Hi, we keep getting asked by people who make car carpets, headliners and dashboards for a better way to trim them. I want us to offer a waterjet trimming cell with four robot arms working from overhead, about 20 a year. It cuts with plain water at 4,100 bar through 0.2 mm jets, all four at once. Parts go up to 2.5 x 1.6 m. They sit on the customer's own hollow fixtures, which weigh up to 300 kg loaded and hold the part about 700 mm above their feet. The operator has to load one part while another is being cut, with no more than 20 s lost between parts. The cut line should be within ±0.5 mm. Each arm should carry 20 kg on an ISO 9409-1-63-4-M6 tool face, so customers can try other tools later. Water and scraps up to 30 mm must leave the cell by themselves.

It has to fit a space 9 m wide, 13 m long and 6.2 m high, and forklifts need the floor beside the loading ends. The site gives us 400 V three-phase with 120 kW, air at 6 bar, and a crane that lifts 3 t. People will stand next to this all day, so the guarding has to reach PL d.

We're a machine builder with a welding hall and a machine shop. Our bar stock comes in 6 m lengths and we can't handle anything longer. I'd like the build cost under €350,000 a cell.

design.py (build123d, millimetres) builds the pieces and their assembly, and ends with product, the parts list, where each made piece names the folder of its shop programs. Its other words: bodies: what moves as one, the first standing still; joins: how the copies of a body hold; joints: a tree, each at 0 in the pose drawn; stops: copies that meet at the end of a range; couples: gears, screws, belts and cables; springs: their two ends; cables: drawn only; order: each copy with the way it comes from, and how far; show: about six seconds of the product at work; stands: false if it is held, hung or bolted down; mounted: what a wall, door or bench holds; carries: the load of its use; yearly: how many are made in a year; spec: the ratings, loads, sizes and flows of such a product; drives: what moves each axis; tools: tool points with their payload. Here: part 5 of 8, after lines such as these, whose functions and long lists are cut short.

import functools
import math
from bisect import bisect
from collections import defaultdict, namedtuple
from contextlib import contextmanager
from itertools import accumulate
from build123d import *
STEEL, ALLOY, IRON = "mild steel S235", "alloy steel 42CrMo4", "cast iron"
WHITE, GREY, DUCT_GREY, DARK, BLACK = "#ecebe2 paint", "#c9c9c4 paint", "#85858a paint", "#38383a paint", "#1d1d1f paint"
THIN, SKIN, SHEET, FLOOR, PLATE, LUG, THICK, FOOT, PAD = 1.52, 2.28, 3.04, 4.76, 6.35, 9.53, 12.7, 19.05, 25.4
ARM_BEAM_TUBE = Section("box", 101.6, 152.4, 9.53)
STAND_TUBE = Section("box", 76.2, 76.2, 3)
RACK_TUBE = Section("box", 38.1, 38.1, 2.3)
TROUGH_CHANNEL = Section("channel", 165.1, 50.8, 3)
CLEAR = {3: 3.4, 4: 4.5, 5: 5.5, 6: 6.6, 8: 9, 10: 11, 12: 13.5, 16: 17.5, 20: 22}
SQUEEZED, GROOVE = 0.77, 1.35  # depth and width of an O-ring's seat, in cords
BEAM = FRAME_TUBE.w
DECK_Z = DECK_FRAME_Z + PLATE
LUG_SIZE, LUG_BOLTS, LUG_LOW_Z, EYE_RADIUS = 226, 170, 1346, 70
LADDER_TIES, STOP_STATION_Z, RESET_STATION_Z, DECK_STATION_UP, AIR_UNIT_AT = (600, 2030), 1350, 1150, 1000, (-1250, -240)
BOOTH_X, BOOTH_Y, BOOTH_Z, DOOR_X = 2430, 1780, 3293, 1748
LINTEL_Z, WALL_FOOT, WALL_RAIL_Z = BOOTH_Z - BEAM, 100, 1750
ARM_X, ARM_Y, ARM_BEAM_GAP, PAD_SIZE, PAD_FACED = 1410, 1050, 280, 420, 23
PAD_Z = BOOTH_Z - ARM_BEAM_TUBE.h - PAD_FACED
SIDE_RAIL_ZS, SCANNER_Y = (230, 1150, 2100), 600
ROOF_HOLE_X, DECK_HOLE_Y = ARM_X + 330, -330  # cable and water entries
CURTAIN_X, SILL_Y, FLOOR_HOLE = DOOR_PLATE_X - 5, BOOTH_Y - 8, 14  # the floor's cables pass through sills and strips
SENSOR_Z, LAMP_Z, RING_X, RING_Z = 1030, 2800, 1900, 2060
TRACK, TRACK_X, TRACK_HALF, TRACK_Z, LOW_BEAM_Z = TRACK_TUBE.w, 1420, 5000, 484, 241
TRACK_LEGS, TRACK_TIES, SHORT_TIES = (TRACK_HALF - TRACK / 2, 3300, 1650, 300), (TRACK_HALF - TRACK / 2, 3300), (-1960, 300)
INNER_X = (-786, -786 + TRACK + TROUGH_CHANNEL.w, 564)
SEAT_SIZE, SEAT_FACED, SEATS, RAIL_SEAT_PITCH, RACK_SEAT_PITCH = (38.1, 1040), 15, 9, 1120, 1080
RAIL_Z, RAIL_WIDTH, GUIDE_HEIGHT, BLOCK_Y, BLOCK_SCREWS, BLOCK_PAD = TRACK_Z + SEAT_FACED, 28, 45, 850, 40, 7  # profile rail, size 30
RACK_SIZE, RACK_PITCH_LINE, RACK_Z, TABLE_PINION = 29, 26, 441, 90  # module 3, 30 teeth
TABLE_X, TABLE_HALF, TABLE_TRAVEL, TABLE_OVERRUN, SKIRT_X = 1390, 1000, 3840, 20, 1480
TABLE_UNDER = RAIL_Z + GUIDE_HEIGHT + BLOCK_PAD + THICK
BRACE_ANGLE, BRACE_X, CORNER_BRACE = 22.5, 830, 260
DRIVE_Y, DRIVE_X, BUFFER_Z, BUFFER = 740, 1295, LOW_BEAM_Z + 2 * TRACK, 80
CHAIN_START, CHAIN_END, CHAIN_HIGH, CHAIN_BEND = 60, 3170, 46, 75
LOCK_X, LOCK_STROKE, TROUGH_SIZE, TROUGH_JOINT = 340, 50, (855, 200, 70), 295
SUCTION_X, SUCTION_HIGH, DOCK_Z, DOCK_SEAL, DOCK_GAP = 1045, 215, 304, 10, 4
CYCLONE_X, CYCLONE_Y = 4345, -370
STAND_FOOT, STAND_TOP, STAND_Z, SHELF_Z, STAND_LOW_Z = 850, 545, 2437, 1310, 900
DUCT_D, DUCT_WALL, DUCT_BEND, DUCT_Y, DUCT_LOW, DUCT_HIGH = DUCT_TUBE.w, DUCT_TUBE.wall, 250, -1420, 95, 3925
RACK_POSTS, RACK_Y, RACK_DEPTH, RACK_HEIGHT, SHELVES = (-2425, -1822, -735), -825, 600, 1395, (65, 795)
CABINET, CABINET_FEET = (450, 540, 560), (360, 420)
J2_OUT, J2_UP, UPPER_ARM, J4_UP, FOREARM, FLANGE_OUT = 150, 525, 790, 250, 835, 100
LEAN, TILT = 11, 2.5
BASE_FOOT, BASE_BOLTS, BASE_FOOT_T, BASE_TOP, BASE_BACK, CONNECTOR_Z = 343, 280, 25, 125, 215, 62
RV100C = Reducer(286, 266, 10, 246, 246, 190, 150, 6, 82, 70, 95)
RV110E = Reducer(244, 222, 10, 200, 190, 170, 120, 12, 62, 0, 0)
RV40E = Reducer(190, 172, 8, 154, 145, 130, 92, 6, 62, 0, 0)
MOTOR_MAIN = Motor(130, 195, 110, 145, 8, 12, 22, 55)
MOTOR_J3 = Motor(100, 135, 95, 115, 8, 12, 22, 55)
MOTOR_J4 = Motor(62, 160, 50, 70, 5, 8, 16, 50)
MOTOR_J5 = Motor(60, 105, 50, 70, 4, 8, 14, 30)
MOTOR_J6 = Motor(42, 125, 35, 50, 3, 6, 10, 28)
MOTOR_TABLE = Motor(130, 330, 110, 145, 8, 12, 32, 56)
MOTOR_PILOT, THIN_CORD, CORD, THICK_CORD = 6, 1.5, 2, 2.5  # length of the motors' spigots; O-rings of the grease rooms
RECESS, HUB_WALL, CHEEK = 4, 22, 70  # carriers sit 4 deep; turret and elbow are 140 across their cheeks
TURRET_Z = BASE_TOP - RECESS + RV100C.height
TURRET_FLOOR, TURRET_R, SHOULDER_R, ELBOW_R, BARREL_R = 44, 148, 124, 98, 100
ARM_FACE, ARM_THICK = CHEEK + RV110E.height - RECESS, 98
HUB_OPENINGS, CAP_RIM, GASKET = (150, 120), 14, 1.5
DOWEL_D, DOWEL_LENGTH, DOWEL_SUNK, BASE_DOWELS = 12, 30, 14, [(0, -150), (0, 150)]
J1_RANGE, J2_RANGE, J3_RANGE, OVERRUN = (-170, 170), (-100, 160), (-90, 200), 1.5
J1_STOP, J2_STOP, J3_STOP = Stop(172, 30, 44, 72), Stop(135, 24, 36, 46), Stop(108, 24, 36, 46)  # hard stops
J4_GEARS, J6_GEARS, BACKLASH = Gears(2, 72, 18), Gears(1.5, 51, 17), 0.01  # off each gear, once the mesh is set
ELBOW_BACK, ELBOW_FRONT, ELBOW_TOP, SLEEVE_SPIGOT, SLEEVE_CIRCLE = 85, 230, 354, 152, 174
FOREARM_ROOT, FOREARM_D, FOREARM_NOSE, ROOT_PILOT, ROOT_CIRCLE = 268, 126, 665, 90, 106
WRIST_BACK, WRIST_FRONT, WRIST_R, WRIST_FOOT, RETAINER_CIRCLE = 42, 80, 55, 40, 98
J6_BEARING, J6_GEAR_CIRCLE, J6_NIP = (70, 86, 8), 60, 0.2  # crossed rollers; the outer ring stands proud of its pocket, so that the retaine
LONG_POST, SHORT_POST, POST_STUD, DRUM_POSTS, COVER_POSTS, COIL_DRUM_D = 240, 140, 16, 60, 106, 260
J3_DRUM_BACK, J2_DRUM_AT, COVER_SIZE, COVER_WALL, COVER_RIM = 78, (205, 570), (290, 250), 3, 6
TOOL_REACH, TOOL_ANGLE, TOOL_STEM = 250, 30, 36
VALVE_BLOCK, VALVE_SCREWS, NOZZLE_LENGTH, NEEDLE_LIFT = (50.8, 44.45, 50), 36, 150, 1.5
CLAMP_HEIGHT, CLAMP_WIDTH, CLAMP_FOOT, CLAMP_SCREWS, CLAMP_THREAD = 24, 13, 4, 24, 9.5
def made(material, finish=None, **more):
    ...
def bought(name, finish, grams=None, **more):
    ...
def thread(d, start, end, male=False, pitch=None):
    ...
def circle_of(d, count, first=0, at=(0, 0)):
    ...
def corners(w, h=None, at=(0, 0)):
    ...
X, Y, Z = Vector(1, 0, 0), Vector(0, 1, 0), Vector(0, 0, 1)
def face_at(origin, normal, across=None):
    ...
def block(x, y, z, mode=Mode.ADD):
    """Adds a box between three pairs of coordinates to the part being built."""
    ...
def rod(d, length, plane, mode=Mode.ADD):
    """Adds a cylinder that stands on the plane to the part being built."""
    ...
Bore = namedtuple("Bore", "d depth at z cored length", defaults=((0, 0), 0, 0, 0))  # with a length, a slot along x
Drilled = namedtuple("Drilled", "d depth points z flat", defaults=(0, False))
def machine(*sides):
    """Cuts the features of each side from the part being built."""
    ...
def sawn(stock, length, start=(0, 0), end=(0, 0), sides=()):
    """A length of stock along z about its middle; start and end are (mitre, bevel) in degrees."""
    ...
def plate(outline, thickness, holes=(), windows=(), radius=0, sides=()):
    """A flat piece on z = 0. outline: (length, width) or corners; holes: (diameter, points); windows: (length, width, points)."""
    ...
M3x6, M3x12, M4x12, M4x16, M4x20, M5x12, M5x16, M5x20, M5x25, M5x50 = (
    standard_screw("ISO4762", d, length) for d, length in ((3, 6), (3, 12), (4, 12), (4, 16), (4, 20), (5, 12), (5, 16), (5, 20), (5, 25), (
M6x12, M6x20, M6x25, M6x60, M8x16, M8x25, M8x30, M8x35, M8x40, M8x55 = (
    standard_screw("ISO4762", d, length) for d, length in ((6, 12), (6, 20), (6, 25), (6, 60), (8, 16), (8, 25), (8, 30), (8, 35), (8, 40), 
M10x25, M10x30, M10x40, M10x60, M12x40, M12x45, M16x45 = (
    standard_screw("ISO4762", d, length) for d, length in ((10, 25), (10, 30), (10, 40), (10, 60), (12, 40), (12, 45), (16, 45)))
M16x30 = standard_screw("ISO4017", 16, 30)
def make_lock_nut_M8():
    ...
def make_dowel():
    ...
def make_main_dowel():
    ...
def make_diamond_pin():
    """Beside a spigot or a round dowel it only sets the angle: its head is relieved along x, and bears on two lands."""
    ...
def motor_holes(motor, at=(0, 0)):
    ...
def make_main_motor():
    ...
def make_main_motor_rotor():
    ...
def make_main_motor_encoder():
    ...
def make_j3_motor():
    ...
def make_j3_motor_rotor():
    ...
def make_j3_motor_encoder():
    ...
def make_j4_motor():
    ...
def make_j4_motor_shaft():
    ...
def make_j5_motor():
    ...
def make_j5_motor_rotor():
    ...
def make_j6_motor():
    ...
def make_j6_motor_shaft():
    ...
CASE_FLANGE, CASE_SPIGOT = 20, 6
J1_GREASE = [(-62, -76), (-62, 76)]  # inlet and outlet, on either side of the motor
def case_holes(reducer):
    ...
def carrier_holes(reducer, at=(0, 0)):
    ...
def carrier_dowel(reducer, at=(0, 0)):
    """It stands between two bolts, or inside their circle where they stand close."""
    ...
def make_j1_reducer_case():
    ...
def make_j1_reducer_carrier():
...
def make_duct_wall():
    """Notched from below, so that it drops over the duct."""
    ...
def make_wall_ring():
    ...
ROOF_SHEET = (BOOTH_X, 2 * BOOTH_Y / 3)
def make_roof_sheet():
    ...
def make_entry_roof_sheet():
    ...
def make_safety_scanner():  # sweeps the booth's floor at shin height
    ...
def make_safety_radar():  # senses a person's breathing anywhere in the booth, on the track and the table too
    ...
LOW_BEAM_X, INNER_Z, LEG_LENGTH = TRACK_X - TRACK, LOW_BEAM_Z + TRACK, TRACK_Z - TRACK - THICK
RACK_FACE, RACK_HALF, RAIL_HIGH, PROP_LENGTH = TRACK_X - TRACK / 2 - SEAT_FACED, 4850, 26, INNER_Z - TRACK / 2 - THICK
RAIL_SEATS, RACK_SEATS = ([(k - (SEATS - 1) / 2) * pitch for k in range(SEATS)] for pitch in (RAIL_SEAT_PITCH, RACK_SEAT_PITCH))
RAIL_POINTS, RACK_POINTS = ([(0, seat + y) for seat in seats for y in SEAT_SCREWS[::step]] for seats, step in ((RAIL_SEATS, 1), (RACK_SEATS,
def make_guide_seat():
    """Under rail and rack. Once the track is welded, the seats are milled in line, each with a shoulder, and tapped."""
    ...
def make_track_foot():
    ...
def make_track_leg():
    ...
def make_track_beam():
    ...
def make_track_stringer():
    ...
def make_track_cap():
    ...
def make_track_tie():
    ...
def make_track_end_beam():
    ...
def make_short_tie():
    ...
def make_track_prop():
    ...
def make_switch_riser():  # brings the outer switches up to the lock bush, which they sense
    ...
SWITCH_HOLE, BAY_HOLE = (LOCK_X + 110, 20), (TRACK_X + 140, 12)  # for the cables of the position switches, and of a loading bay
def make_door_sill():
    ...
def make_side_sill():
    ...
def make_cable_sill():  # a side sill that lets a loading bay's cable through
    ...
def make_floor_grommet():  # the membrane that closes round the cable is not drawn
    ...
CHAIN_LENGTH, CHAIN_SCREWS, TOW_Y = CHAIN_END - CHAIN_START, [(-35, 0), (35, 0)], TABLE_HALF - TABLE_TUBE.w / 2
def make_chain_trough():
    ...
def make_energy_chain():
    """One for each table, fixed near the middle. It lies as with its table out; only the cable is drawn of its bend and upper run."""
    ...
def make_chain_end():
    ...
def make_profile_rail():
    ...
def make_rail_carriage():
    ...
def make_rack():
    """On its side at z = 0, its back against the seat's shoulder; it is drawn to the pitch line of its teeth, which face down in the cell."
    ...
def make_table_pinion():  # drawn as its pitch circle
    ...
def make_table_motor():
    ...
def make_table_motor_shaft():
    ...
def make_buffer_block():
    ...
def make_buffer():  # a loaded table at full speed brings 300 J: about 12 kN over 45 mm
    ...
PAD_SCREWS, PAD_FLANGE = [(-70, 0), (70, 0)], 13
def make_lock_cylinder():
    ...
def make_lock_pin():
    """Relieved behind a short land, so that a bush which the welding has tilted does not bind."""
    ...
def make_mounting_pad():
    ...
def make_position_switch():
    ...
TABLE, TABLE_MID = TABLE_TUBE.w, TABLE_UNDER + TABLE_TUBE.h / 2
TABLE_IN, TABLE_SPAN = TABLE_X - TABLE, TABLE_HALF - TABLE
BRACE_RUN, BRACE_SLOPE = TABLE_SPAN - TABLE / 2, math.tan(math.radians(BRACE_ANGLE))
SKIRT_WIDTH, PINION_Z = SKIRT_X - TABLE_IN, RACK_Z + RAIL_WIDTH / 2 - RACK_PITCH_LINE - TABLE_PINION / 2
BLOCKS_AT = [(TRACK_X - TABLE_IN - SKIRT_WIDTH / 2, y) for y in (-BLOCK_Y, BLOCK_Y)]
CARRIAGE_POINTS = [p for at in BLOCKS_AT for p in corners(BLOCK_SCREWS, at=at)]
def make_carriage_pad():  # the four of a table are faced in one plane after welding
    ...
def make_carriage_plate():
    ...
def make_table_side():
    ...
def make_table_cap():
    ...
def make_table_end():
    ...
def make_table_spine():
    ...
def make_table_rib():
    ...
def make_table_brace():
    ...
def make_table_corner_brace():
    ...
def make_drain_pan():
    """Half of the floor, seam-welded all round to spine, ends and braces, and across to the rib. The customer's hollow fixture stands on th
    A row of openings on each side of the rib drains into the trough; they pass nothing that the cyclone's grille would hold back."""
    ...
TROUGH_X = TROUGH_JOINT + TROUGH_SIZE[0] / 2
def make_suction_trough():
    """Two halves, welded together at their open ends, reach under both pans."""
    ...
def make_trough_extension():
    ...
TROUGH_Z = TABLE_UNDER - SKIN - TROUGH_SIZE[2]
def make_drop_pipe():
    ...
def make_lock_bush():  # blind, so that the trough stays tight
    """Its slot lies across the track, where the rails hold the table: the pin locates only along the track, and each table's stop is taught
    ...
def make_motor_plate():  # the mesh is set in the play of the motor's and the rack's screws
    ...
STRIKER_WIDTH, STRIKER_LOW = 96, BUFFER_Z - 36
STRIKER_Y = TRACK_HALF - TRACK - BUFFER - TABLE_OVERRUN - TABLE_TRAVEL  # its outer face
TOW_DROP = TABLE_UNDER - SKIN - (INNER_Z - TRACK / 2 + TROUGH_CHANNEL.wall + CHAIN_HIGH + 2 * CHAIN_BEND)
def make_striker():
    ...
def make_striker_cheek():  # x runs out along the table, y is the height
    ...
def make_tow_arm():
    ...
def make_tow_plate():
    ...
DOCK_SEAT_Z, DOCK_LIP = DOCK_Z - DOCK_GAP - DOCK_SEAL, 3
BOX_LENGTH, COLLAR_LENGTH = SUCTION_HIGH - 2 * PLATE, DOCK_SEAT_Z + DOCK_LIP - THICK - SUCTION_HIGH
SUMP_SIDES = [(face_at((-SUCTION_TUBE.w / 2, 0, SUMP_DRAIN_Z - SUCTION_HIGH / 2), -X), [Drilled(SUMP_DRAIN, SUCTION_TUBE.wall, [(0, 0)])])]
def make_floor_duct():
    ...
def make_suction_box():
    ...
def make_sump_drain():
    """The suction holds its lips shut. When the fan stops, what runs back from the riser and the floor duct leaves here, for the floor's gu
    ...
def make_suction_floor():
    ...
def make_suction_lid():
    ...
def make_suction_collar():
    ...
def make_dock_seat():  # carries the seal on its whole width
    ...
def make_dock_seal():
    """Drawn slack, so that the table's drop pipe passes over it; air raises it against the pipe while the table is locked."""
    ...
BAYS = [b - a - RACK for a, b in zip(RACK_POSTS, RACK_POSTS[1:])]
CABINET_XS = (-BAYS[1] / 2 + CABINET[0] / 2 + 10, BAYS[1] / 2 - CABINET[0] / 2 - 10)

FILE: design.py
CABINET_BOLTS = [(-CABINET_FEET[0] / 2, -CABINET_FEET[1] / 2), (CABINET_FEET[0] / 2, CABINET_FEET[1] / 2)]
CABINET_THREADS = [thread(10, (x, y, 0), (x, y, 26)) for x, y in CABINET_BOLTS]


@made(STEEL, GREY)
def make_rack_post():
    return sawn(RACK_TUBE, RACK_HEIGHT)


@made(STEEL, GREY)
def make_rack_short_post():
    return sawn(RACK_TUBE, SHELVES[1])


@made(STEEL, GREY)
def make_rack_short_rail():
    return sawn(RACK_TUBE, BAYS[0])


@made(STEEL, GREY)
def make_rack_long_rail():
    return sawn(RACK_TUBE, BAYS[1])


@made(STEEL, GREY)
def make_rack_short_shelf():
    return plate((BAYS[0], RACK_DEPTH), SHEET, [(CLEAR[10], CABINET_BOLTS)])


@made(STEEL, GREY)
def make_rack_long_shelf():
    return plate((BAYS[1], RACK_DEPTH), SHEET, [(CLEAR[10], [(at + x, y) for at in CABINET_XS for x, y in CABINET_BOLTS])])


def cabinet(size, feet):
    with BuildPart() as part:
        with BuildSketch(Plane.XY.offset(feet)):
            RectangleRounded(*size[:2], 8)
        extrude(amount=size[2])
        for x, y in corners(*CABINET_FEET):
            rod(50, feet, Plane((x, y, 0)))
        machine((face_at((0, 0, 0), -Z), [Drilled(10, 26, [(x, -y) for x, y in CABINET_BOLTS])]))
    return part.part


@bought("robot controller 400 V 3 kVA: breaker, main board, six-axis amplifier, safety board and I/O", "#cfcecb paint", 110000, threads=CABINET_THREADS)
def make_robot_controller():
    with BuildPart() as part:
        add(cabinet(CABINET, 40))
        with BuildSketch(face_at((-CABINET[0] / 2, -150, 130), -X)):  # hood over the teach pendant's socket
            RectangleRounded(110, 130, 10)
        extrude(amount=30, taper=12)
        front = face_at((0, -CABINET[1] / 2, 40 + CABINET[2] / 2), -Y)
        machine((front, [Bore(30, 14, at) for at in corners(CABINET[0] - 80, CABINET[2] - 85)]))
    return part.part


@bought("supply cabinet 400 V 46 A: breakers, transformer, 24 V supply, cell PLC, safety controller and relay, contactors, table and door drives", "#8d8c8b paint", 150000, threads=CABINET_THREADS)
def make_supply_cabinet():
    with BuildPart() as part:
        add(cabinet((530, 540, 490), 20))
        for x in (-180, -60):
            block((x - 18, x + 18), (-200, -120), (510, 545))
        for k in range(5):
            block((-200, -90), (-270, -264), (50 + 26 * k, 62 + 26 * k), Mode.SUBTRACT)
        block((-80, -25), (-276, -270), (30, 290))
    return part.part


# ================================================================ putting it together
PLACES, BODIES, ORDER = defaultdict(list), defaultdict(list, frame=[]), []
JOINS, JOINTS, STOPS, COUPLES, DRIVES, TOOLS, SPRINGS, CABLES, ANCHORED = [], [], [], [], [], [], [], [], []
STEPS = [ORDER]


def located(place):
    return place.location if isinstance(place, Plane) else place


def point(frame, *xyz):
    return [round(v, 3) for v in (located(frame) * Pos(*xyz)).position]


def way(frame, direction):
    return [round(v, 5) for v in (Location(located(frame).position).inverse() * located(frame) * Pos(direction)).position]


def copy_of(piece, place, on="frame"):
    PLACES[piece.title].append(located(place))
    name = f"{piece.title}-{len(PLACES[piece.title])}"
    BODIES[on].append(name)
    return name


def step(names, come, travel, swerve=None):
    """swerve: a further move, or a list of them, once it has come that far out."""
    come = [round(v, 5) for v in come]
    STEPS[-1].append({"put": names, **({"path": [[v * travel for v in come], *map(list, swerve if isinstance(swerve[0], list) else [swerve])]} if swerve else {"from": come, "travel": travel})})


def fit(piece, place, on="frame", come=None, travel=80, swerve=None, **joins):
    """Places one copy on a body, as the next step: it comes along its own z unless told otherwise. weld=, press=, ... name what it is joined to."""
    name = copy_of(piece, place, on)
    step([name], come or way(place, Z), travel, swerve)
    for kind, others in joins.items():
        JOINS.extend([name, other, kind] for other in ([others] if isinstance(others, str) else others))
    return name


def fit_unit(parts, come, travel, swerve=None):
    """Places the parts of one bought unit, (piece, place, body) each, in one step."""
    names = [copy_of(*part) for part in parts]
    step(names, come, travel, swerve)
    return names


def screws(piece, plane, points, on="frame", travel=70, swerve=False, way_in=None):
    """Screws whose heads bear on the plane; with swerve each is brought in from its own side, and with way_in all by the same way."""
    names = [copy_of(piece, located(plane) * Pos(x, y), on) for x, y in points]
    for group, side in [([name], way(plane, Vector(p).normalized() * 250)) for name, p in zip(names, points)] if swerve else [(names, way_in)]:
        step(group, way(plane, Z), travel, side)
    return names


@contextmanager
def aside(name, come, travel, swerve=None):
    """What is fitted inside is built on the bench first, and then goes in as one."""
    STEPS.append([])
    yield
    steps = STEPS.pop()
    STEPS[-1].append({"group": name, "steps": steps})
    step(["@" + name], come, travel, swerve)


def joint(name, kind, on, moves, plane, span=None, **more):
    JOINTS.append({"name": name, "type": kind, "on": on, "moves": moves, "at": point(plane, 0, 0, 0), "axis": way(plane, Z), **({"range": list(span)} if span else {}), **more})


def drive(name, by, rated, peak, speed, brake=True):
    DRIVES.append({"joint": name, "by": list(by[:2]), "rated": rated, "peak": peak, "speed": speed, "brake": brake})


def copies(piece):
    return [place * piece() for place in PLACES[piece.title]]


def seal(piece, seat, cord, on):
    """Lays an O-ring in the step of a sealed bore."""
    fit(piece, located(seat) * Pos(0, 0, -SQUEEZED * cord / 2), on, travel=30)


def in_groove(piece, axis, groove, on, come=None):
    fit(piece, axis * Pos(0, 0, groove[1] + groove[2] / 2), on, come)


def grease_fittings(face, ports, on, plug=M6x20):
    for piece, at in zip((make_grease_nipple, plug), ports):
        fit(piece, face * Pos(*at), on)


def dowel_in(piece, face, points, on, to, sunk=DOWEL_SUNK):
    for at in points:
        fit(piece, face * Pos(*at, -sunk), on, press=to)


def reducer_on(seat, reducer, parts, on, ring, stop, held, screw, long_screw):
    """Seals a reducer in its seat, and screws it on with its stop plate. parts: case and carrier. Gives case, carrier and stop plate."""
    seal(ring, seat, CORD, on)
    case, carrier = fit_unit([(parts[0], seat, on), parts[1]], way(seat, Z), 60)
    holes, flange = case_holes(reducer), seat * Pos(0, 0, CASE_FLANGE)
    tab = fit(stop, flange, on)
    screws(long_screw, flange * Pos(0, 0, FOOT), [holes[k] for k in held], on, 110)
    screws(screw, flange, [at for at in holes if at not in [holes[k] for k in held]], on, 110)
    dowel_in(make_diamond_pin, parts[1][1] * Pos(0, 0, reducer.height), carrier_dowel(reducer), parts[1][2], carrier)
    return case, carrier, tab


def stopped_hinge(name, on, moves, plane, travel, pose, between):
    """Runs from stop to stop, an overrun past its travel each way."""
    span = (travel[0] - OVERRUN - pose, travel[1] + OVERRUN - pose)
    joint(name, "hinge", on, moves, plane, span)
    STOPS.extend({"joint": name, "at": at, "between": between} for at in span)


def servo(parts, motor, plane, on, rotor, gear, screw, swerve=None, clear=40, cramped=False, ring=None):
    """Keys a gear on a motor's shaft and screws the motor to its seat. Gives case, shaft and gear."""
    seat = located(plane)
    if ring:
        seal(ring, seat, THIN_CORD, on)
    with aside(rotor + " set", way(seat, Z), clear if swerve else 200, swerve):
        case, shaft, *_ = fit_unit([(piece, seat, rotor if k == 1 else on) for k, piece in enumerate(parts)], way(seat, Z), 50)
        wheel = fit(gear, seat, rotor, way(seat, -Z), 70, press=shaft)
    screws(screw, seat * Pos(0, 0, motor.flange), motor_holes(motor), on, 25 if cramped else motor.length + 40, cramped)
    joint(rotor, "hinge", on, rotor, seat)
    return case, shaft, wheel


def geared(name, rotor, motor, output, ratio, unit):
    COUPLES.append({"follows": rotor, "drive": name, "ratio": ratio, "between": [motor[2], output], **({"unit": True} if unit else {})})


MAIN_MOTOR = (make_main_motor, make_main_motor_rotor, make_main_motor_encoder)
J3_MOTOR = (make_j3_motor, make_j3_motor_rotor, make_j3_motor_encoder)
ArmFrames = namedtuple("ArmFrames", "foot upper elbow forearm wrist valve")
ArmBodies = namedtuple("ArmBodies", "turret upper elbow forearm wrist tool needle")


def arm_frames(foot, tilt):
    upper = foot * Pos(J2_OUT, 0, J2_UP) * Rot(0, -LEAN, 0)
    elbow = upper * Pos(0, 0, UPPER_ARM) * Rot(0, LEAN + tilt, 0)
    wrist = elbow * Pos(FOREARM, 0, J4_UP)
    return ArmFrames(foot, upper, elbow, elbow * Pos(0, 0, J4_UP), wrist, wrist * Pos(FLANGE_OUT + TOOL_REACH, VALVE_BACK, 0) * Rot(0, -TOOL_ANGLE, 0))


def upper_arm_face(at):
    return at.upper * face_at((0, -ARM_FACE, 0), -Y, Z).location


def tube_clamps(at, link):
    """Body and place of each clamp of the water tube, from the pad to the tool; the water runs along their x."""
    floor, underside = at.foot * TURRET_SIDES[1][0].location, upper_arm_face(at) * UPPER_ARM_SIDES[0][0].location * Pos(0, 0, -SPOT_FACE)
    return [("frame", at.foot * Pos(*PAD_CLAMP) * Rot(0, 0, PAD_CLAMP_ANGLE)), *((link.turret, floor * Pos(*spot)) for spot in TURRET_CLAMPS[::-1]),
            *((link.upper, underside * Pos(*spot)) for spot in ARM_CLAMPS), (link.elbow, at.elbow * ELBOW_SIDES[1][0].location * Pos(*ELBOW_CLAMP)),
            (link.elbow, at.forearm * ALONG_X.location * Pos(*SLEEVE_CLAMP, SLEEVE_FLANGE)), (link.forearm, at.forearm * FOREARM_CLAMP[0][0].location),
            (link.wrist, at.wrist * WRIST_SIDES[0][0].location * Pos(*WRIST_CLAMP)),
            (link.tool, at.wrist * ALONG_X.location * Pos(0, 0, FLANGE_OUT) * VALVE_SEAT_FACE.location * Pos(*TOOL_CLAMP, CLAMP_FLAT) * Rot(0, 0, 90 + TOOL_ANGLE))]


def clamp_on(clamps, across=False):
    for on, place in clamps:
        fit(make_cross_tube_clamp if across else make_tube_clamp, place, on, travel=20)
        screws(M5x12, place * Pos(0, 0, CLAMP_FOOT), circle_of(CLAMP_SCREWS, 2, 90 * across), on, 45)


def build_shoulder(tag, at, link):
    """Turret, J1 and base, then J2 and the upper arm. Gives the stop pin of J3."""
    foot, clamps = at.foot, tube_clamps(at, link)
    turret = fit(make_turret, foot, link.turret)
    seat = foot * TURRET_SIDES[0][0].location
    fit(make_turret_grommet, seat * Pos(*TURRET_HOLE_AT, -GROMMET_SEAT), link.turret, press=turret)
    seal(make_j1_centre_ring, seat * Pos(0, 0, -CASE_SPIGOT), THICK_CORD, link.turret)
    case, _, tab = reducer_on(seat, RV100C, (make_j1_reducer_case, (make_j1_reducer_carrier, seat, "frame")), link.turret, make_j1_reducer_ring, make_j1_stop_plate, J1_HELD, M10x40, M10x60)
    with aside(f"{tag} base casting", way(foot, -Z), 80):
        fit(make_base, foot)
        pin = fit(make_base_stop_pin, foot * Pos(-J1_STOP.radius, 0, BOX_TOP))
        for piece, flank in zip((make_encoder_battery, make_air_union), BOX_FLANKS):
            fit(piece, foot * flank.location)
    screws(M12x40, foot * face_at((0, 0, BASE_SEAT), -Z).location, carrier_holes(RV100C), travel=150)
    fit(make_connector_gasket, foot * CONNECTOR_FACE.location)
    panel = foot * CONNECTOR_FACE.location * Pos(0, 0, GASKET + PLATE)
    fit(make_connector_plate, panel * Pos(0, 0, -PLATE))
    screws(M5x16, panel, CONNECTOR_SCREWS)
    fit(make_base_connector, panel)
    screws(M4x12, panel * Pos(0, 0, PLUG_FLANGE), PLUG_SCREWS, travel=120)
    grease_fittings(foot * TURRET_SIDES[1][0].location, J1_GREASE, link.turret)
    clamp_on(clamps[1:3])
    motor = servo(MAIN_MOTOR, MOTOR_MAIN, foot * Pos(-RV100C.offset, 0, TURRET_Z + TURRET_FLOOR) * Rot(0, 0, 180), link.turret, f"{tag} J1 rotor", make_j1_input_gear, M8x25, ring=make_main_motor_ring)
    stopped_hinge(f"{tag} J1", "frame", link.turret, foot * Pos(0, 0, TURRET_Z - 40), J1_RANGE, 0, [tab, pin])
    geared(f"{tag} J1", f"{tag} J1 rotor", motor, case, 150, True)
    drive(f"{tag} J1", motor, 980, 2450, 195)

    seat, arm = foot * TURRET_SIDES[2][0].location, upper_arm_face(at)
    carrier = (make_j2_reducer_carrier, arm * Pos(0, 0, CHEEK - ARM_FACE), link.upper)
    _, carrier, tab = reducer_on(seat, RV110E, (make_j2_reducer_case, carrier), link.turret, make_j2_reducer_ring, make_j2_stop_plate, J2_HELD, M10x40, M10x60)
    cheek = foot * TURRET_SIDES[3][0].location
    grease_fittings(cheek, grease_ports(MOTOR_MAIN), link.turret)
    motor = servo(MAIN_MOTOR, MOTOR_MAIN, cheek, link.turret, f"{tag} J2 rotor", make_j2_input_gear, M8x25, ring=make_main_motor_ring)
    with aside(f"{tag} upper arm casting", way(arm, Z), 80):
        fit(make_upper_arm, arm, link.upper)
        pins = [fit(make_arm_stop_pin, arm * UPPER_ARM_SIDES[0][0].location * Pos(*spot, -SPOT_FACE), link.upper) for spot in ARM_STOPS]
        clamp_on(clamps[3:5])
    fit(make_j2_washer_ring, arm * Pos(0, 0, HUB_SEAT), link.upper, travel=130)
    screws(M12x45, arm * Pos(0, 0, HUB_SEAT + PLATE), carrier_holes(RV110E), link.upper, 130)
    stopped_hinge(f"{tag} J2", link.turret, link.upper, at.upper * face_at((0, -CHEEK - 36, 0), Y).location, J2_RANGE, -LEAN, [pins[0], tab])
    geared(f"{tag} J2", f"{tag} J2 rotor", motor, carrier, -161, True)
    drive(f"{tag} J2", motor, 1078, 2690, 175)

    screws(make_long_post, cheek, COVER_STUDS, link.turret)
    back = cheek * COVER_BACK.location
    with aside(f"{tag} shoulder cover", way(cheek, Z), 260):
        fit(make_j2_motor_cover, cheek, link.turret)
        screws(make_short_post, back, DRUM_SCREWS, link.turret)
        fit(make_cover_backing_plate, back * Pos(0, J2_DRUM_AT[1] - J2_UP, -COVER_WALL - SHEET), link.turret, way(back, -Z), 40)
        screws(make_lock_nut_M8, back * Pos(0, 0, -COVER_WALL - SHEET) * Rot(180, 0, 0), DRUM_SCREWS, link.turret, 40)
    screws(M8x16, cheek * Pos(0, 0, COVER_TOP), COVER_STUDS, link.turret)
    fit(make_coil_drum, back * Pos(0, 0, SHORT_POST), link.turret)
    screws(M8x16, back * Pos(0, 0, SHORT_POST + COVER_WALL), DRUM_SCREWS, link.turret)
    return pins[1]


def centre_tubed(name, casting, frame, tube, ring, groove, on):
    axis = frame * ALONG_X.location
    with aside(name + " centre tube", way(axis, -Z), 70):
        fitted = fit(tube, axis, on, press=casting)
        in_groove(ring, axis, groove, on)
    return fitted


def build_elbow(tag, at, link, pin, tilt):
    seat, arm = at.elbow * ELBOW_SIDES[0][0].location, upper_arm_face(at)
    with aside(f"{tag} elbow housing", way(seat, -Z), 60):
        tube = centre_tubed(f"{tag} J4", fit(make_elbow, at.elbow, link.elbow), at.forearm, make_j4_centre_tube, make_j4_tube_ring, J4_TUBE_GROOVE, link.elbow)
        fit(make_elbow_cable_seal, at.forearm * ALONG_X.location * Pos(0, 0, ELBOW_BACK - 1), link.elbow, way(at.forearm, -X), press=tube)
        grease_fittings(at.elbow * ELBOW_SIDES[3][0].location, J4_GREASE, link.elbow, M6x12)
        carrier = (make_j3_reducer_carrier, arm * Pos(UPPER_ARM, 0, CHEEK - ARM_FACE), link.upper)
        _, carrier, tab = reducer_on(seat, RV40E, (make_j3_reducer_case, carrier), link.elbow, make_j3_reducer_ring, make_j3_stop_plate, J3_HELD, M8x35, M8x55)
    fit(make_j3_washer_ring, arm * Pos(UPPER_ARM, 0, HUB_SEAT), link.upper, travel=130)
    screws(M12x45, arm * Pos(UPPER_ARM, 0, HUB_SEAT + PLATE), carrier_holes(RV40E), link.upper, 130)
    for piece, (x, _, opening) in zip((make_shoulder_cap, make_elbow_cap), HUBS):
        cap = fit(piece, arm * Pos(x, 0, ARM_THICK), link.upper)
        screws(M5x12, arm * Pos(x, 0, ARM_THICK + SHEET), cap_screws(opening), link.upper)
        fit(make_arm_grommet, arm * Pos(x, 0, ARM_THICK + SHEET), link.upper, press=cap)
    cheek = at.elbow * ELBOW_SIDES[1][0].location
    grease_fittings(cheek, grease_ports(MOTOR_J3), link.elbow)
    clamp_on(tube_clamps(at, link)[5:6])
    motor = servo(J3_MOTOR, MOTOR_J3, cheek, link.elbow, f"{tag} J3 rotor", make_j3_input_gear, M8x25, ring=make_j3_motor_ring)
    stopped_hinge(f"{tag} J3", link.upper, link.elbow, at.elbow * face_at((0, -CHEEK - 36, 0), -Y).location, J3_RANGE, -LEAN - tilt, [tab, pin])
    geared(f"{tag} J3", f"{tag} J3 rotor", motor, carrier, -153, True)
    drive(f"{tag} J3", motor, 410, 1030, 180)
    screws(make_long_post, cheek, DRUM_STUDS, link.elbow)
    drum = cheek * Pos(-J3_DRUM_BACK, 0, LONG_POST) * Rot(0, 0, 90)
    fit(make_coil_drum, drum, link.elbow)
    screws(M8x16, drum * Pos(0, 0, COVER_WALL), DRUM_SCREWS, link.elbow)
    pad = at.elbow * ELBOW_SIDES[4][0].location
    fit(make_jet_solenoid, pad, link.elbow)
    screws(M5x50, pad * Pos(0, 0, 42), SOLENOID_SCREWS, link.elbow)

def build_forearm(tag, at, link):
    axis = at.forearm * ALONG_X.location
    back, front = way(axis, -Z), way(axis, Z)
    seal(make_j4_sleeve_ring, axis * Pos(0, 0, ELBOW_FRONT), CORD, link.elbow)
    with aside(f"{tag} forearm and spindle", front, 200):
        fit(make_forearm, at.forearm, link.forearm)
        spindle = fit(make_j4_spindle, axis, link.forearm, back)
        screws(M6x20, axis * SPINDLE_SIDES[2][0].location * Pos(0, 0, -8), circle_of(ROOT_CIRCLE, 6), link.forearm, 150)
        dowel_in(make_dowel, axis * SPINDLE_SIDES[0][0].location, J4_DOWEL, link.forearm, spindle, 7)
        with aside(f"{tag} J4 bearings", back, 150):
            sleeve = fit(make_j4_bearing_sleeve, axis, link.elbow)
            for x, come in ((FRONT_BEARING, front), (REAR_BEARING, back)):
                inner, outer = fit_unit([(make_j4_bearing_inner_ring, axis * Pos(0, 0, x), link.forearm), (make_j4_bearing_outer_ring, axis * Pos(0, 0, x), link.elbow)], come, 50)
                JOINS.append([outer, sleeve, "press"])
                if x == FRONT_BEARING:
                    JOINS.append([inner, spindle, "press"])
                    fit(make_j4_spacer, axis, link.forearm, back, 120)
            fit(make_j4_seal, axis * Pos(0, 0, SEAL_AT), link.elbow, press=sleeve)
        gear = fit(make_j4_gear, axis, link.forearm, back)
        screws(M5x25, axis * J4_GEAR_SIDES[0][0].location, J4_GEAR_SCREWS, link.forearm)
    screws(M6x25, axis * Pos(0, 0, SLEEVE_FLANGE), circle_of(SLEEVE_CIRCLE, 6), link.elbow, 40, True)
    seat = at.elbow * ELBOW_SIDES[3][0].location * Pos(*J4_MOTOR_AT)
    motor = servo((make_j4_motor, make_j4_motor_shaft), MOTOR_J4, seat, link.elbow, f"{tag} J4 pinion", make_j4_pinion, M5x16, ring=make_j4_motor_ring)
    joint(f"{tag} J4", "hinge", link.elbow, link.forearm, axis * Pos(0, 0, 188), (-290, 110))
    geared(f"{tag} J4", f"{tag} J4 pinion", motor, gear, J4_GEARS.wheel / J4_GEARS.pinion, False)
    drive(f"{tag} J4", motor, 88, 220, 360)

    pivot = at.wrist
    with aside(f"{tag} J5 drive", way(pivot, Z), 120):
        _, output = fit_unit([(make_j5_reducer_case, pivot, link.forearm), (make_j5_reducer_output, pivot, link.wrist)], way(pivot, Z), 50)
        motor = servo((make_j5_motor, make_j5_motor_rotor), MOTOR_J5, pivot * J5_MOTOR_FACE.location, link.forearm, f"{tag} J5 rotor", make_j5_hypoid_pinion, M4x16)
    screws(M5x50, pivot * Pos(0, 0, J5_TOP), J5_HOLES, link.forearm)
    rim = at.forearm * FOREARM_SIDES[1][0].location
    fit(make_forearm_gasket, rim, link.forearm)
    fit(make_forearm_cover, rim * Pos(0, 0, GASKET), link.forearm)
    screws(M4x16, rim * Pos(0, 0, GASKET + 4), SIDE_SCREWS, link.forearm)
    clamp_on(tube_clamps(at, link)[6:8])
    joint(f"{tag} J5", "hinge", link.forearm, link.wrist, pivot * Pos(0, 0, 84), (-180, 180))
    geared(f"{tag} J5", f"{tag} J5 rotor", motor, output, 80, True)
    drive(f"{tag} J5", motor, 58, 150, 360)


def build_wrist(tag, at, link):
    axis = at.wrist * ALONG_X.location
    back, front = way(axis, -Z), way(axis, Z)
    seat = at.wrist * WRIST_SIDES[1][0].location * Pos(*J6_MOTOR_AT)
    with aside(f"{tag} wrist casting", way(at.wrist, -Z), 80):
        wrist = fit(make_wrist, at.wrist, link.wrist)
        centre_tubed(f"{tag} J6", wrist, at.wrist, make_j6_centre_tube, make_j6_tube_ring, J6_TUBE_GROOVE, link.wrist)
        fit(make_wrist_cable_seal, at.wrist * Pos(0, 0, WRIST_FOOT + 1), link.wrist, press=wrist)
        grease_fittings(at.wrist * WRIST_SIDES[1][0].location, J6_GREASE, link.wrist, M6x12)
        seal(make_j6_retainer_ring, axis * Pos(0, 0, WRIST_FRONT), THIN_CORD, link.wrist)
        seal(make_j6_motor_ring, seat, THIN_CORD, link.wrist)
    screws(M6x25, at.wrist * WRIST_SIDES[3][0].location, J5_OUT_HOLES, link.wrist, 60)
    with aside(f"{tag} J6 output", front, 70):
        flange = fit(make_tool_flange, axis, link.tool)
        with aside(f"{tag} J6 seal", back, 40):
            retainer = fit(make_j6_retainer, axis, link.wrist)
            fit(make_j6_seal, axis * Pos(0, 0, WRIST_FRONT + 2), link.wrist, press=retainer)
        inner, _ = fit_unit([(make_j6_bearing_inner_ring, axis * Pos(0, 0, J6_SEAT), link.tool), (make_j6_bearing_outer_ring, axis * Pos(0, 0, J6_SEAT), link.wrist)], back, 40)
        JOINS.append([inner, flange, "press"])
        gear = fit(make_j6_gear, axis, link.tool, back)
        screws(M4x20, axis * J6_GEAR_SIDES[0][0].location, circle_of(J6_GEAR_CIRCLE, 6), link.tool)
    screws(M4x16, axis * Pos(0, 0, WRIST_FRONT + 8), circle_of(RETAINER_CIRCLE, 6), link.wrist)
    motor = servo((make_j6_motor, make_j6_motor_shaft), MOTOR_J6, seat, link.wrist, f"{tag} J6 pinion", make_j6_pinion, M3x12, way(at.wrist, -200 * Z), cramped=True)
    joint(f"{tag} J6", "hinge", link.wrist, link.tool, axis * Pos(0, 0, J6_SEAT + 4), (-450, 450))
    geared(f"{tag} J6", f"{tag} J6 pinion", motor, gear, J6_GEARS.wheel / J6_GEARS.pinion, False)
    drive(f"{tag} J6", motor, 26, 65, 550)
    face = axis * Pos(0, 0, FLANGE_OUT)
    dowel_in(make_dowel, face, TOOL_DOWEL, link.tool, flange, 7)
    bracket = fit(make_head_bracket, face, link.tool)
    screws(M6x20, face * Pos(0, 0, 12), TOOL_SCREWS, link.tool, 40)
    dowel_in(make_dowel, face * VALVE_SEAT_FACE.location, VALVE_DOWELS, link.tool, bracket, 7)
    clamp_on(tube_clamps(at, link)[8:9])
    clamp_on(tube_clamps(at, link)[9:], across=True)
    TOOLS.append({"on": flange, "at": point(face, 0, 0, 0), "payload_kg": 20})


def build_head(tag, at, link):
    """The jet valve: air lifts the stem off its seat, the spring shuts it."""
    valve, on = at.valve, link.tool
    up, down = way(valve, Z), way(valve, -Z)
    with aside(f"{tag} jet valve", way(valve, Y), 80):
        fit(make_valve_body, valve, on)
        seat = fit(make_valve_seat, valve, on, down)
        fit(make_nozzle_tube, valve, on, down)
        fit(make_orifice, valve, on, down)
        fit(make_nozzle_cap, valve, on, down)
        fit(make_stem_seal, valve, on)
        fit(make_backup_ring, valve, on)
        housing = fit(make_actuator_housing, valve, on)
        with aside(f"{tag} piston and stem", up, 180):
            piston = fit(make_actuator_piston, valve, link.needle)
            stem = fit(make_valve_stem, valve, link.needle, down, press=piston)
            for piece, groove, come in zip((make_piston_ring, make_rod_ring), PISTON_GROOVES, (up, down)):
                in_groove(piece, valve, groove, link.needle, come)
        spring = fit(make_actuator_spring, valve * Pos(0, 0, SPRING_Z), on)
        lid = fit(make_actuator_lid, valve, on)
        fit(make_air_fitting, valve * AIR_PORT.location, on)
    front = valve * VALVE_SIDES[2][0].location
    screws(M6x60, front, VALVE_HOLES, on)
    fit(make_water_gland, front * Pos(0, -INLET_Z), on)
    name = f"{tag} jet"
    joint(name, "slide", on, link.needle, valve * Pos(0, 0, PISTON_Z), (0, NEEDLE_LIFT))
    STOPS.extend([{"joint": name, "at": 0, "between": [stem, seat]}, {"joint": name, "at": NEEDLE_LIFT, "between": [piston, lid]}])
    SPRINGS.append({"copy": spring, "from": [link.needle, point(valve, 0, 0, SPRING_Z)], "to": [on, point(valve, 0, 0, LID_Z)]})
    drive(name, (housing, piston), 1440, 1440, 50, False)


def build_arm(tag, foot, tilt, pad):
    """Builds an arm upright on the bench, turns it over, brings it in through the nearer door and bolts it under its pad."""
    at, link = arm_frames(foot, tilt), ArmBodies(*(f"{tag} {name}" for name in ("turret", "upper arm", "elbow", "forearm", "wrist", "tool", "stem")))
    dowel_in(make_main_dowel, foot, BASE_DOWELS[:1], "frame", pad)
    fit(make_diamond_pin, foot * Pos(*BASE_DOWELS[1], -DOWEL_SUNK) * Rot(0, 0, 90), press=pad)
    with aside(tag + " arm", way(foot, Z), 300, (0, math.copysign(1600, foot.position.Y), 0)):
        build_elbow(tag, at, link, build_shoulder(tag, at, link), tilt)
        build_forearm(tag, at, link)
        build_wrist(tag, at, link)
        build_head(tag, at, link)
    screws(M16x45, foot * Pos(0, 0, BASE_FOOT_T), corners(BASE_BOLTS), swerve=True)
    clamp_on(tube_clamps(at, link)[:1])
    return at, link


# ================================================================ the cell, from the floor up
HERE, BOTH = Location(), (-1, 1)
ENDS = {"front": HERE, "rear": Rot(0, 0, 180)}


def placed(frame, origin, normal=Z, across=None):
    return frame * face_at(origin, normal, across).location


def welded(piece, frame, origin, normal, to, across=None, come=Z, on="frame", travel=300):
    """Places a piece by its origin and its z in a frame, and welds it to others."""
    return fit(piece, placed(frame, origin, normal, across), on, way(frame, come), travel, weld=to)


def anchored(piece, place, come=Z):
    ANCHORED.append(fit(piece, place, come=come, travel=500))
    return ANCHORED[-1]


def flipped(frame, x, y, z, sx, sy, t):
    """A flat piece that is drawn for +x and +y, turned or turned over for another quarter."""
    return placed(frame, (sx * x, sy * y, z + t * (sx * sy < 0)), Z * sx * sy, X * sx)


def upright(frame, x, y, z, side, t):
    """A wall piece that is drawn for +x, standing t thick on the -y side of y; it is turned over for -x."""
    return placed(frame, (side * x, y - t * (side < 0), z), -Y * side, X * side)


def lifting_lug(face, post):
    fit(make_lug_pad, face, weld=post)
    face = face * Pos(0, 0, FOOT)
    with aside(f"lug {len(PLACES[make_lug_plate.title]) + 1}", way(face, Z), 100):
        base = fit(make_lug_plate, face)
        eye = welded(make_lug_eye, face, (-FOOT / 2, 0, THICK), X, base)
        for side in BOTH:
            welded(make_lug_rib, face, (side * FOOT / 2, side * LUG / 2, THICK), -Y * side, [base, eye], X * side)
    screws(M16x30, face * Pos(0, 0, THICK), corners(LUG_BOLTS))


EARTHS = {"deck": Pos(-1200, 1900, DECK_Z), "booth": Pos(-POST_X, -860, BOOTH_Z + SKIN),
          "track": Pos(-LOW_BEAM_X, 1150, LOW_BEAM_Z + TRACK / 2), "cyclone": Pos(CYCLONE_X - 480, CYCLONE_Y + 480, SHELF_Z)}


def earth(name, to):
    """Each welded frame has a screw of its own for the earth wire."""
    fit(make_earth_boss, EARTHS[name] * Pos(0, 0, EARTH_BOSS / 2), travel=40, weld=to)
    fit(M8x16, EARTHS[name] * Pos(0, 0, EARTH_BOSS), travel=30)


def build_booth_frame():
    """Gives the posts and the arms' pads by (x side, y side), the lintels by y side and the eaves by x side."""
    posts, lintels, pads, z = {}, {}, {}, BOOTH_Z - BEAM / 2
    for sy in BOTH:
        for sx in BOTH:
            foot = anchored(make_post_foot, Pos(sx * POST_X, sy * POST_Y))
            posts[sx, sy] = welded(make_booth_post, HERE, (sx * POST_X, sy * POST_Y, FOOT + POST_LENGTH / 2), Z, foot, -X * sy)
        lintels[sy] = welded(make_lintel, HERE, (0, sy * POST_Y, z), -X * sy, [posts[sx, sy] for sx in BOTH], -Y * sy)
    eaves = {sx: welded(make_eaves_beam, HERE, (sx * POST_X, 0, z), Y, [posts[sx, sy] for sy in BOTH]) for sx in BOTH}
    z = BOOTH_Z - ARM_BEAM_TUBE.h / 2
    welded(make_arm_beam, HERE, (0, 0, z), Y, lintels.values())
    for sx in BOTH:
        beams = [welded(make_arm_beam, HERE, (sx * ARM_X + side * ARM_BEAM_GAP / 2, 0, z), Y, lintels.values()) for side in BOTH]
        for sy in BOTH:
            pads[sx, sy] = fit(make_arm_pad, arm_foot(sx, sy) * Pos(0, 0, -PAD_FACED), come=-Z, travel=300, weld=beams)
    return posts, lintels, eaves, pads


def arm_foot(sx, sy):
    return Pos(sx * ARM_X, sy * ARM_Y, PAD_Z) * Rot(0, 0, 90 + 90 * sx) * Rot(180, 0, 0)


ARM_CORNERS = {"A": (-1, -1), "B": (1, -1), "C": (-1, 1), "D": (1, 1)}
HUNG = {tag: (arm_foot(sx, sy), sx * TILT) for tag, (sx, sy) in ARM_CORNERS.items()}


def build_arms(pads):
    return {tag: build_arm(tag, *hung, pads[ARM_CORNERS[tag]]) for tag, hung in HUNG.items()}


def build_suction():
    floor = anchored(make_suction_floor, Pos(SUCTION_X, 0))
    box = welded(make_suction_box, HERE, (SUCTION_X, 0, SUCTION_HIGH / 2), Z, floor)
    lid = welded(make_suction_lid, HERE, (SUCTION_X, 0, SUCTION_HIGH - PLATE), Z, box)
    collar = welded(make_suction_collar, HERE, (SUCTION_X, 0, SUCTION_HIGH + COLLAR_LENGTH / 2), Z, lid)
    seat = welded(make_dock_seat, HERE, (SUCTION_X, 0, SUCTION_HIGH + COLLAR_LENGTH), Z, collar)
    fit(make_dock_seal, Pos(SUCTION_X, 0, DOCK_SEAT_Z), glue=seat)
    duct = welded(make_floor_duct, HERE, (0, 0, DUCT_LOW), Z, box)
    fit(make_sump_drain, Pos(SUCTION_X, 0, SUCTION_HIGH / 2) * SUMP_SIDES[0][0].location, press=box)
    return duct


def on_pad(parts, place, to):
    """Welds on a tapped pad, and screws a unit to it."""
    fit(make_mounting_pad, place, weld=to)
    names = fit_unit([(piece, place * Pos(0, 0, THICK), on) for piece, on in parts], way(place, Z), 100)
    screws(M8x25, place * Pos(0, 0, THICK + PAD_FLANGE), PAD_SCREWS)
    return names


def button_station(face, way_in=None, parts=(make_stop_station, make_stop_station_button)):
    fit_unit([(piece, face, "frame") for piece in parts], way(face, Z), 100, way_in)
    screws(M5x12, face * Pos(0, 0, STATION_FLANGE), STATION_SCREWS, way_in=way_in)


def padded_station(face, to):
    fit(make_station_pad, face, weld=to)
    button_station(face * Pos(0, 0, PLATE))


LOCK_AT = Pos(LOCK_X, 0, LOW_BEAM_Z + TRACK / 2)
SWITCHES_AT = [Pos(LOCK_X, y, INNER_Z + TRACK / 2) for y in (-TRACK_TIES[1], TRACK_TIES[1], *SHORT_TIES)]
CHAIN_X, CHAIN_Z = (INNER_X[0] + INNER_X[1]) / 2, INNER_Z - TRACK / 2 + TROUGH_CHANNEL.wall


def build_track():
    """Gives the racks by x side, the outer and inner buffer by y side, and the side sills by both."""
    stringers, beams, ties, inner, buffers, sills = {}, {}, {}, {}, {}, {}
    for sx in BOTH:
        for sy in BOTH:
            legs = [welded(make_track_leg, HERE, (sx * TRACK_X, sy * y, THICK + LEG_LENGTH / 2), Z, anchored(make_track_foot, Pos(sx * TRACK_X, sy * y)), travel=550) for y in TRACK_LEGS]
            stringers[sx, sy] = welded(make_track_stringer, HERE, (sx * LOW_BEAM_X, sy * TRACK_HALF / 2, LOW_BEAM_Z), Y, legs)
            beams[sx, sy] = welded(make_track_beam, HERE, (sx * TRACK_X, sy * TRACK_HALF / 2, TRACK_Z - TRACK / 2), Y * sx, legs, -X * sx)
    props = [welded(make_track_prop, HERE, (x, SHORT_TIES[1], THICK + PROP_LENGTH / 2), Z, anchored(make_track_foot, Pos(x, SHORT_TIES[1]))) for x in INNER_X]
    middle = (INNER_X[1] + INNER_X[2]) / 2
    low_tie = welded(make_short_tie, HERE, (middle, SHORT_TIES[1], LOW_BEAM_Z), X, props[1:])
    lock_arm = welded(make_track_prop, HERE, (LOCK_X, SHORT_TIES[1] - (TRACK + PROP_LENGTH) / 2, LOW_BEAM_Z), Y, low_tie)
    for sy, short in zip(BOTH, SHORT_TIES):
        ties[sy] = [welded(make_track_tie, HERE, (0, sy * y, LOW_BEAM_Z), X, [stringers[sx, sy] for sx in BOTH]) for y in TRACK_TIES]
        sill = fit(make_door_sill, upright(HERE, 0, sy * SILL_Y + FLOOR / 2, 0, 1, FLOOR), come=Z, travel=500, weld=[stringers[sx, sy] for sx in BOTH])
        fit(make_floor_grommet, placed(HERE, (SWITCH_HOLE[0], sy * (SILL_Y + FLOOR / 2), SWITCH_HOLE[1]), Y * sy), press=sill)
        inner[sy] = [welded(make_track_stringer, HERE, (x, sy * TRACK_HALF / 2, INNER_Z), Y, [sill, *ties[sy]] + ([props[k], inner[-1][k]] if sy > 0 else [])) for k, x in enumerate(INNER_X)]
        ties[sy].append(welded(make_short_tie, HERE, (middle, short, INNER_Z), X, inner[sy][1:]))
        inner[sy].append(welded(make_chain_trough, HERE, (CHAIN_X, sy * TRACK_HALF / 2, INNER_Z - TRACK / 2), -Y * sy, inner[sy][:2], X * sy))
        welded(make_track_end_beam, HERE, (0, sy * TRACK_TIES[0], BUFFER_Z), X, [beams[sx, sy] for sx in BOTH], -Y * sy)
        tubes = [(x, INNER_Z, tube) for x, tube in zip(INNER_X, inner[sy])]
        tubes += [(sx * x, z, members[sx, sy]) for sx in BOTH for x, z, members in ((LOW_BEAM_X, LOW_BEAM_Z, stringers), (TRACK_X, TRACK_Z - TRACK / 2, beams))]
        for x, z, tube in tubes:
            welded(make_track_cap, HERE, (x, sy * TRACK_HALF, z), Y * sy, tube, -X * sy, Y * sy)
        for sx in BOTH:
            sills[sx, sy] = fit(make_cable_sill if sx == sy else make_side_sill, upright(HERE, 0, sy * SILL_Y + FLOOR / 2, 0, sx, FLOOR), come=X * sx, travel=250, swerve=(0, 0, 600), weld=[sill, stringers[sx, sy], beams[sx, sy]])
            if sx == sy:
                fit(make_floor_grommet, placed(HERE, (sx * BAY_HOLE[0], sy * (SILL_Y + FLOOR / 2), BAY_HOLE[1]), Y * sy), press=sills[sx, sy])
        stop = placed(HERE, (INNER_X[0], sy * (STRIKER_Y - TABLE_OVERRUN - BUFFER - 2 * PAD), BUFFER_Z), Y * sy, -X * sy)
        fit(make_buffer_block, stop, come=Z, weld=inner[sy][0])
        buffers[sy] = [fit(make_buffer, place, travel=40, swerve=(0, 0, 300)) for place in (placed(HERE, (INNER_X[0], sy * (TRACK_HALF - TRACK), BUFFER_Z), -Y * sy), stop * Pos(0, 0, PAD))]
    risers = [welded(make_switch_riser, HERE, (LOCK_X, sy * TRACK_TIES[1], INNER_Z), Z, ties[sy][1]) for sy in BOTH]
    earth("track", stringers[-1, 1])
    for sx in BOTH:
        for y in RAIL_SEATS:
            welded(make_guide_seat, HERE, (sx * TRACK_X, y, TRACK_Z), Z, [beams[sx, sy] for sy in BOTH if sy * y >= 0], X * sx)
        for y in RACK_SEATS:
            welded(make_guide_seat, HERE, (sx * (RACK_FACE + SEAT_FACED), y, RACK_Z), -X * sx, [beams[sx, sy] for sy in BOTH if sy * y >= 0], Z)
    for turn in ENDS.values():
        start = Pos(CHAIN_X, 0, CHAIN_Z) * turn * Pos(0, -CHAIN_START)
        fit(make_energy_chain, start, travel=300)
        screws(M8x25, start * Pos(0, -40, 4), CHAIN_SCREWS)
        screws(make_lock_nut_M8, start * Pos(0, -40, -TROUGH_CHANNEL.wall) * Rot(180, 0, 0), CHAIN_SCREWS)
    lock = on_pad([(make_lock_cylinder, "frame"), (make_lock_pin, "lock pin")], LOCK_AT, lock_arm)
    joint("table lock", "slide", "frame", "lock pin", LOCK_AT * Pos(0, 0, 100), (0, LOCK_STROKE))
    STOPS.extend({"joint": "table lock", "at": at, "between": lock[::-1]} for at in (0, LOCK_STROKE))
    drive("table lock", lock, 1870, 1870, 200, False)
    for place, tie in zip(SWITCHES_AT, risers + [ties[sy][2] for sy in BOTH]):
        on_pad([(make_position_switch, "frame")], place, tie)
    racks = {}
    for sx in BOTH:
        wall = placed(HERE, (sx * RACK_FACE, 0, RACK_Z), -X * sx, Z)
        racks[sx] = fit(make_rack, wall, travel=40, swerve=(0, 0, 300))
        screws(M8x40, wall * Pos(0, 0, RACK_SIZE), RACK_POINTS, way_in=(0, 0, 300))
        blocks = [(make_rail_carriage, Pos(sx * TRACK_X, sy * TABLE_TRAVEL + side * BLOCK_Y, RAIL_Z), f"{end} table") for sy, end in zip(BOTH, ENDS) for side in BOTH]
        _, *carriages = fit_unit([(make_profile_rail, Pos(sx * TRACK_X, 0, RAIL_Z), "frame"), *blocks], Z, 300)
        screws(M8x30, Pos(sx * TRACK_X, 0, RAIL_Z + RAIL_HIGH - 8.5), RAIL_POINTS)
        ORDER[-1]["aside"] = {name: [0, 30 * side, 0] for name, side in zip(carriages, 2 * BOTH)}  # the carriages are slid off their screws
    return racks, buffers, sills


def table_motor_seat(end):
    return placed(ENDS[end], (-DRIVE_X, -TABLE_TRAVEL - DRIVE_Y, PINION_Z), X)

def build_table(end, sy, rack, buffers):
    at, square, on = ENDS[end] * Pos(0, -TABLE_TRAVEL), Pos(0, sy * TABLE_TRAVEL), f"{end} table"
    weld = functools.partial(welded, on=on)
    skirts = [placed(at, (sx * (TABLE_IN + SKIRT_WIDTH / 2), 0, TABLE_UNDER - THICK), Z, X * sx) for sx in BOTH]
    slant = math.radians(BRACE_ANGLE)
    with aside(on + " frame", Z, 400):
        spine = weld(make_table_spine, at, (0, 0, TABLE_MID), Y, [])
        ends = {side: weld(make_table_end, at, (0, side * (TABLE_HALF - TABLE / 2), TABLE_MID), X, spine) for side in BOTH}
        pans, plates = [], []
        for sx, skirt in zip(BOTH, skirts):
            side = weld(make_table_side, at, (sx * (TABLE_X - TABLE / 2), 0, TABLE_MID), Y, ends.values())
            rib = weld(make_table_rib, at, (sx * (TABLE_IN + TABLE / 2) / 2, 0, TABLE_MID), X, [spine, side])
            braces = []
            for half in BOTH:
                y = half * (TABLE + BRACE_RUN) / 2
                braces.append(weld(make_table_brace, at, (sx * (BRACE_X + y * BRACE_SLOPE), y, TABLE_MID), Vector(sx * math.sin(slant), math.cos(slant)), [rib, ends[half]], Vector(sx * math.cos(slant), -math.sin(slant))))
                weld(make_table_cap, at, (sx * (TABLE_X - TABLE / 2), half * (TABLE_HALF - SHEET), TABLE_MID), Y * half, side, -X * half, Y * half)
            weld(make_table_corner_brace, at, (sx * (TABLE_IN - CORNER_BRACE / 2), CORNER_BRACE / 2 - TABLE_SPAN, TABLE_MID), Vector(sx, 1), [side, ends[-1]], Vector(sx, -1))
            plates.append(fit(make_carriage_plate, skirt, on, -Z, weld=side))
            for spot in BLOCKS_AT:
                fit(make_carriage_pad, skirt * Pos(*spot) * Rot(180, 0, 0), on, weld=plates[-1])
            pans.append(fit(make_drain_pan, flipped(at, 0, 0, TABLE_UNDER - SKIN, sx, 1, SKIN), on, -Z, weld=[spine, rib, *braces, *ends.values()]))
        trough = weld(make_suction_trough, square, (TROUGH_X, 0, TROUGH_Z), Z, pans[sy < 0], come=-Z)
        weld(make_trough_extension, square, (2 * TROUGH_JOINT - TROUGH_X, 0, TROUGH_Z), Z, [trough, *pans], -X, come=-Z)
        weld(make_drop_pipe, square, (SUCTION_X, 0, (TROUGH_Z + DOCK_Z) / 2), Z, trough, come=-Z)
        weld(make_lock_bush, square, (LOCK_X, 0, TROUGH_Z - 20), Z, trough, come=-Z)
        cheeks = [weld(make_striker_cheek, square, (INNER_X[0] + side * (STRIKER_WIDTH + LUG) / 2 - sy * LUG / 2, 0, 0), X * sy, ends[-1], Y * sy, come=-Z) for side in BOTH]
        striker = weld(make_striker, square, (INNER_X[0], sy * STRIKER_Y, (STRIKER_LOW + TABLE_UNDER) / 2), -Y * sy, [ends[-1], *cheeks], come=-Z)
        tow = square * Pos(CHAIN_X, -sy * (TOW_Y + 15), TABLE_UNDER - SKIN - TOW_DROP)
        weld(make_tow_plate, tow, (0, 0, 0), Z, weld(make_tow_arm, tow, (0, 0, (TOW_DROP + SKIN + THICK) / 2), Z, ends[1], come=-Z), come=-Z)
        fit(make_chain_end, tow * Rot(180, 0, 0), on)
        screws(M8x16, tow * Rot(180, 0, 0) * Pos(0, 0, 8), CHAIN_SCREWS, on)
        seat = table_motor_seat(end)
        fit(make_motor_plate, seat * Pos(0, 0, -THICK), on, -Z, weld=plates[0])
    for skirt in skirts:
        screws(M8x30, skirt * Pos(0, 0, THICK), CARRIAGE_POINTS, on)
    motor = servo((make_table_motor, make_table_motor_shaft), MOTOR_TABLE, seat, on, on + " pinion", make_table_pinion, M8x25, (0, 0, -200), 115)
    span = (-TABLE_OVERRUN, TABLE_TRAVEL + TABLE_OVERRUN)
    joint(on, "slide", "frame", on, placed(at, (0, 0, RAIL_Z + GUIDE_HEIGHT / 2), Y), span)
    STOPS.extend({"joint": on, "at": stop, "between": [striker, buffer]} for stop, buffer in zip(span, buffers))
    geared(on, on + " pinion", motor, rack, round(360 / math.pi / TABLE_PINION, 4), True)
    drive(on, motor, 1900, 4800, 940)


INSIDE_STATIONS = {(sx, sy): placed(HERE, (sx * POST_X, sy * (BOOTH_Y - BEAM), STOP_STATION_Z), -Y * sy) for sx in BOTH for sy in BOTH}
SCANNERS = {sx: placed(HERE, (sx * (BOOTH_X - STAND_TUBE.w), sx * SCANNER_Y, SIDE_RAIL_ZS[0]), -X * sx, -Y * sx) for sx in BOTH}
RADARS = {sx: placed(HERE, (sx * (BOOTH_X - STAND_TUBE.w), 0, SIDE_RAIL_ZS[1]), -X * sx, -Y * sx) for sx in BOTH}


def build_walls(posts, lintels, eaves, sills):
    """Gives the end walls by (side in the end's own frame, y side)."""
    walls, roofs, stud_y, rail_x = {}, {}, STUD / 2 - BOOTH_Y, (DOOR_X + STUD + BOOTH_X - BEAM) / 2
    for sy, at in zip(BOTH, ENDS.values()):
        for side in BOTH:
            post = posts[-sy * side, sy]
            stud = welded(make_wall_stud, at, (side * (DOOR_X + STUD / 2), stud_y, LINTEL_Z / 2), Z, [lintels[sy], sills[-sy * side, sy]], come=-Y)
            rails = [welded(make_wall_rail, at, (side * rail_x, stud_y, z), X, [stud, post], come=-Y) for z in (WALL_FOOT + STUD / 2, WALL_RAIL_Z)]
            strip = fit(make_end_strip, upright(at, 0, stud_y + SHEET / 2, 0, side, SHEET), come=way(at, -Y), travel=300, weld=[stud, rails[0]])
            fit(make_floor_grommet, placed(at, (side * CORNER_HOLE[0], stud_y - SHEET / 2, CORNER_HOLE[1]), -Y), press=strip)
            with aside(f"end wall {len(walls) + 1}", way(at, -Y), 300):
                walls[side, sy] = wall = fit(make_control_wall if sy == side == -1 else make_end_wall, upright(at, WALL_X, -BOOTH_Y, WALL_Z, side, SKIN), weld=[stud, post, *rails])
                if sy > 0:
                    welded(make_wall_ring, at, (side * RING_X, -BOOTH_Y, RING_Z), Y, wall, come=Y)
            for z in (BOOTH_Z - BEAM / 2, LUG_LOW_Z):
                lifting_lug(placed(at, (side * POST_X, -BOOTH_Y, z), -Y), post)
    for sx in BOTH:
        rails = [welded(make_side_rail, HERE, (sx * (BOOTH_X - STAND_TUBE.w / 2), 0, z), Y, [posts[sx, sy] for sy in BOTH], come=X * sx) for z in SIDE_RAIL_ZS]
        strip = welded(make_duct_strip if sx > 0 else make_cable_strip, HERE, (sx * STRIP_X, 0, 0), X * sx, [rails[0], posts[sx, -1], posts[sx, 1]], Y * sx, X * sx)
        if sx < 0:
            fit(make_strip_seal, placed(HERE, (sx * (STRIP_X + SHEET), 0, 0), X * sx, Y * sx), glue=strip)
        on_pad([(make_safety_scanner, "frame")], SCANNERS[sx], rails[0])
        on_pad([(make_safety_radar, "frame")], RADARS[sx], rails[1])
        sheets = []
        for k in (-1, 0, 1):
            sheets.append(welded(make_duct_wall if (sx, k) == (1, -1) else make_side_wall, HERE, (sx * BOOTH_X, k * SIDE_WALL[0], SIDE_WALL_Z), X * sx,
                                 [eaves[sx], *rails, *sheets[-1:]] + [posts[sx, k] for _ in range(abs(k))], Y * sx))
            place = flipped(HERE, BOOTH_X / 2, abs(k) * ROOF_SHEET[1], BOOTH_Z, sx, k or 1, SKIN)
            roofs[sx, k] = fit(make_entry_roof_sheet if k else make_roof_sheet, place, come=Z, weld=[eaves[sx]] + [lintels[k] for _ in range(abs(k))])
    earth("booth", roofs[-1, -1])
    for sx, sy in ARM_CORNERS.values():
        fit(make_deck_grommet, Pos(sx * ROOF_HOLE_X, sy * ARM_Y, BOOTH_Z + SKIN), press=roofs[sx, sy])
        button_station(INSIDE_STATIONS[sx, sy], [[-1500 * sx, 0, 0], [0, 1500 * sy, 0]])
    return walls
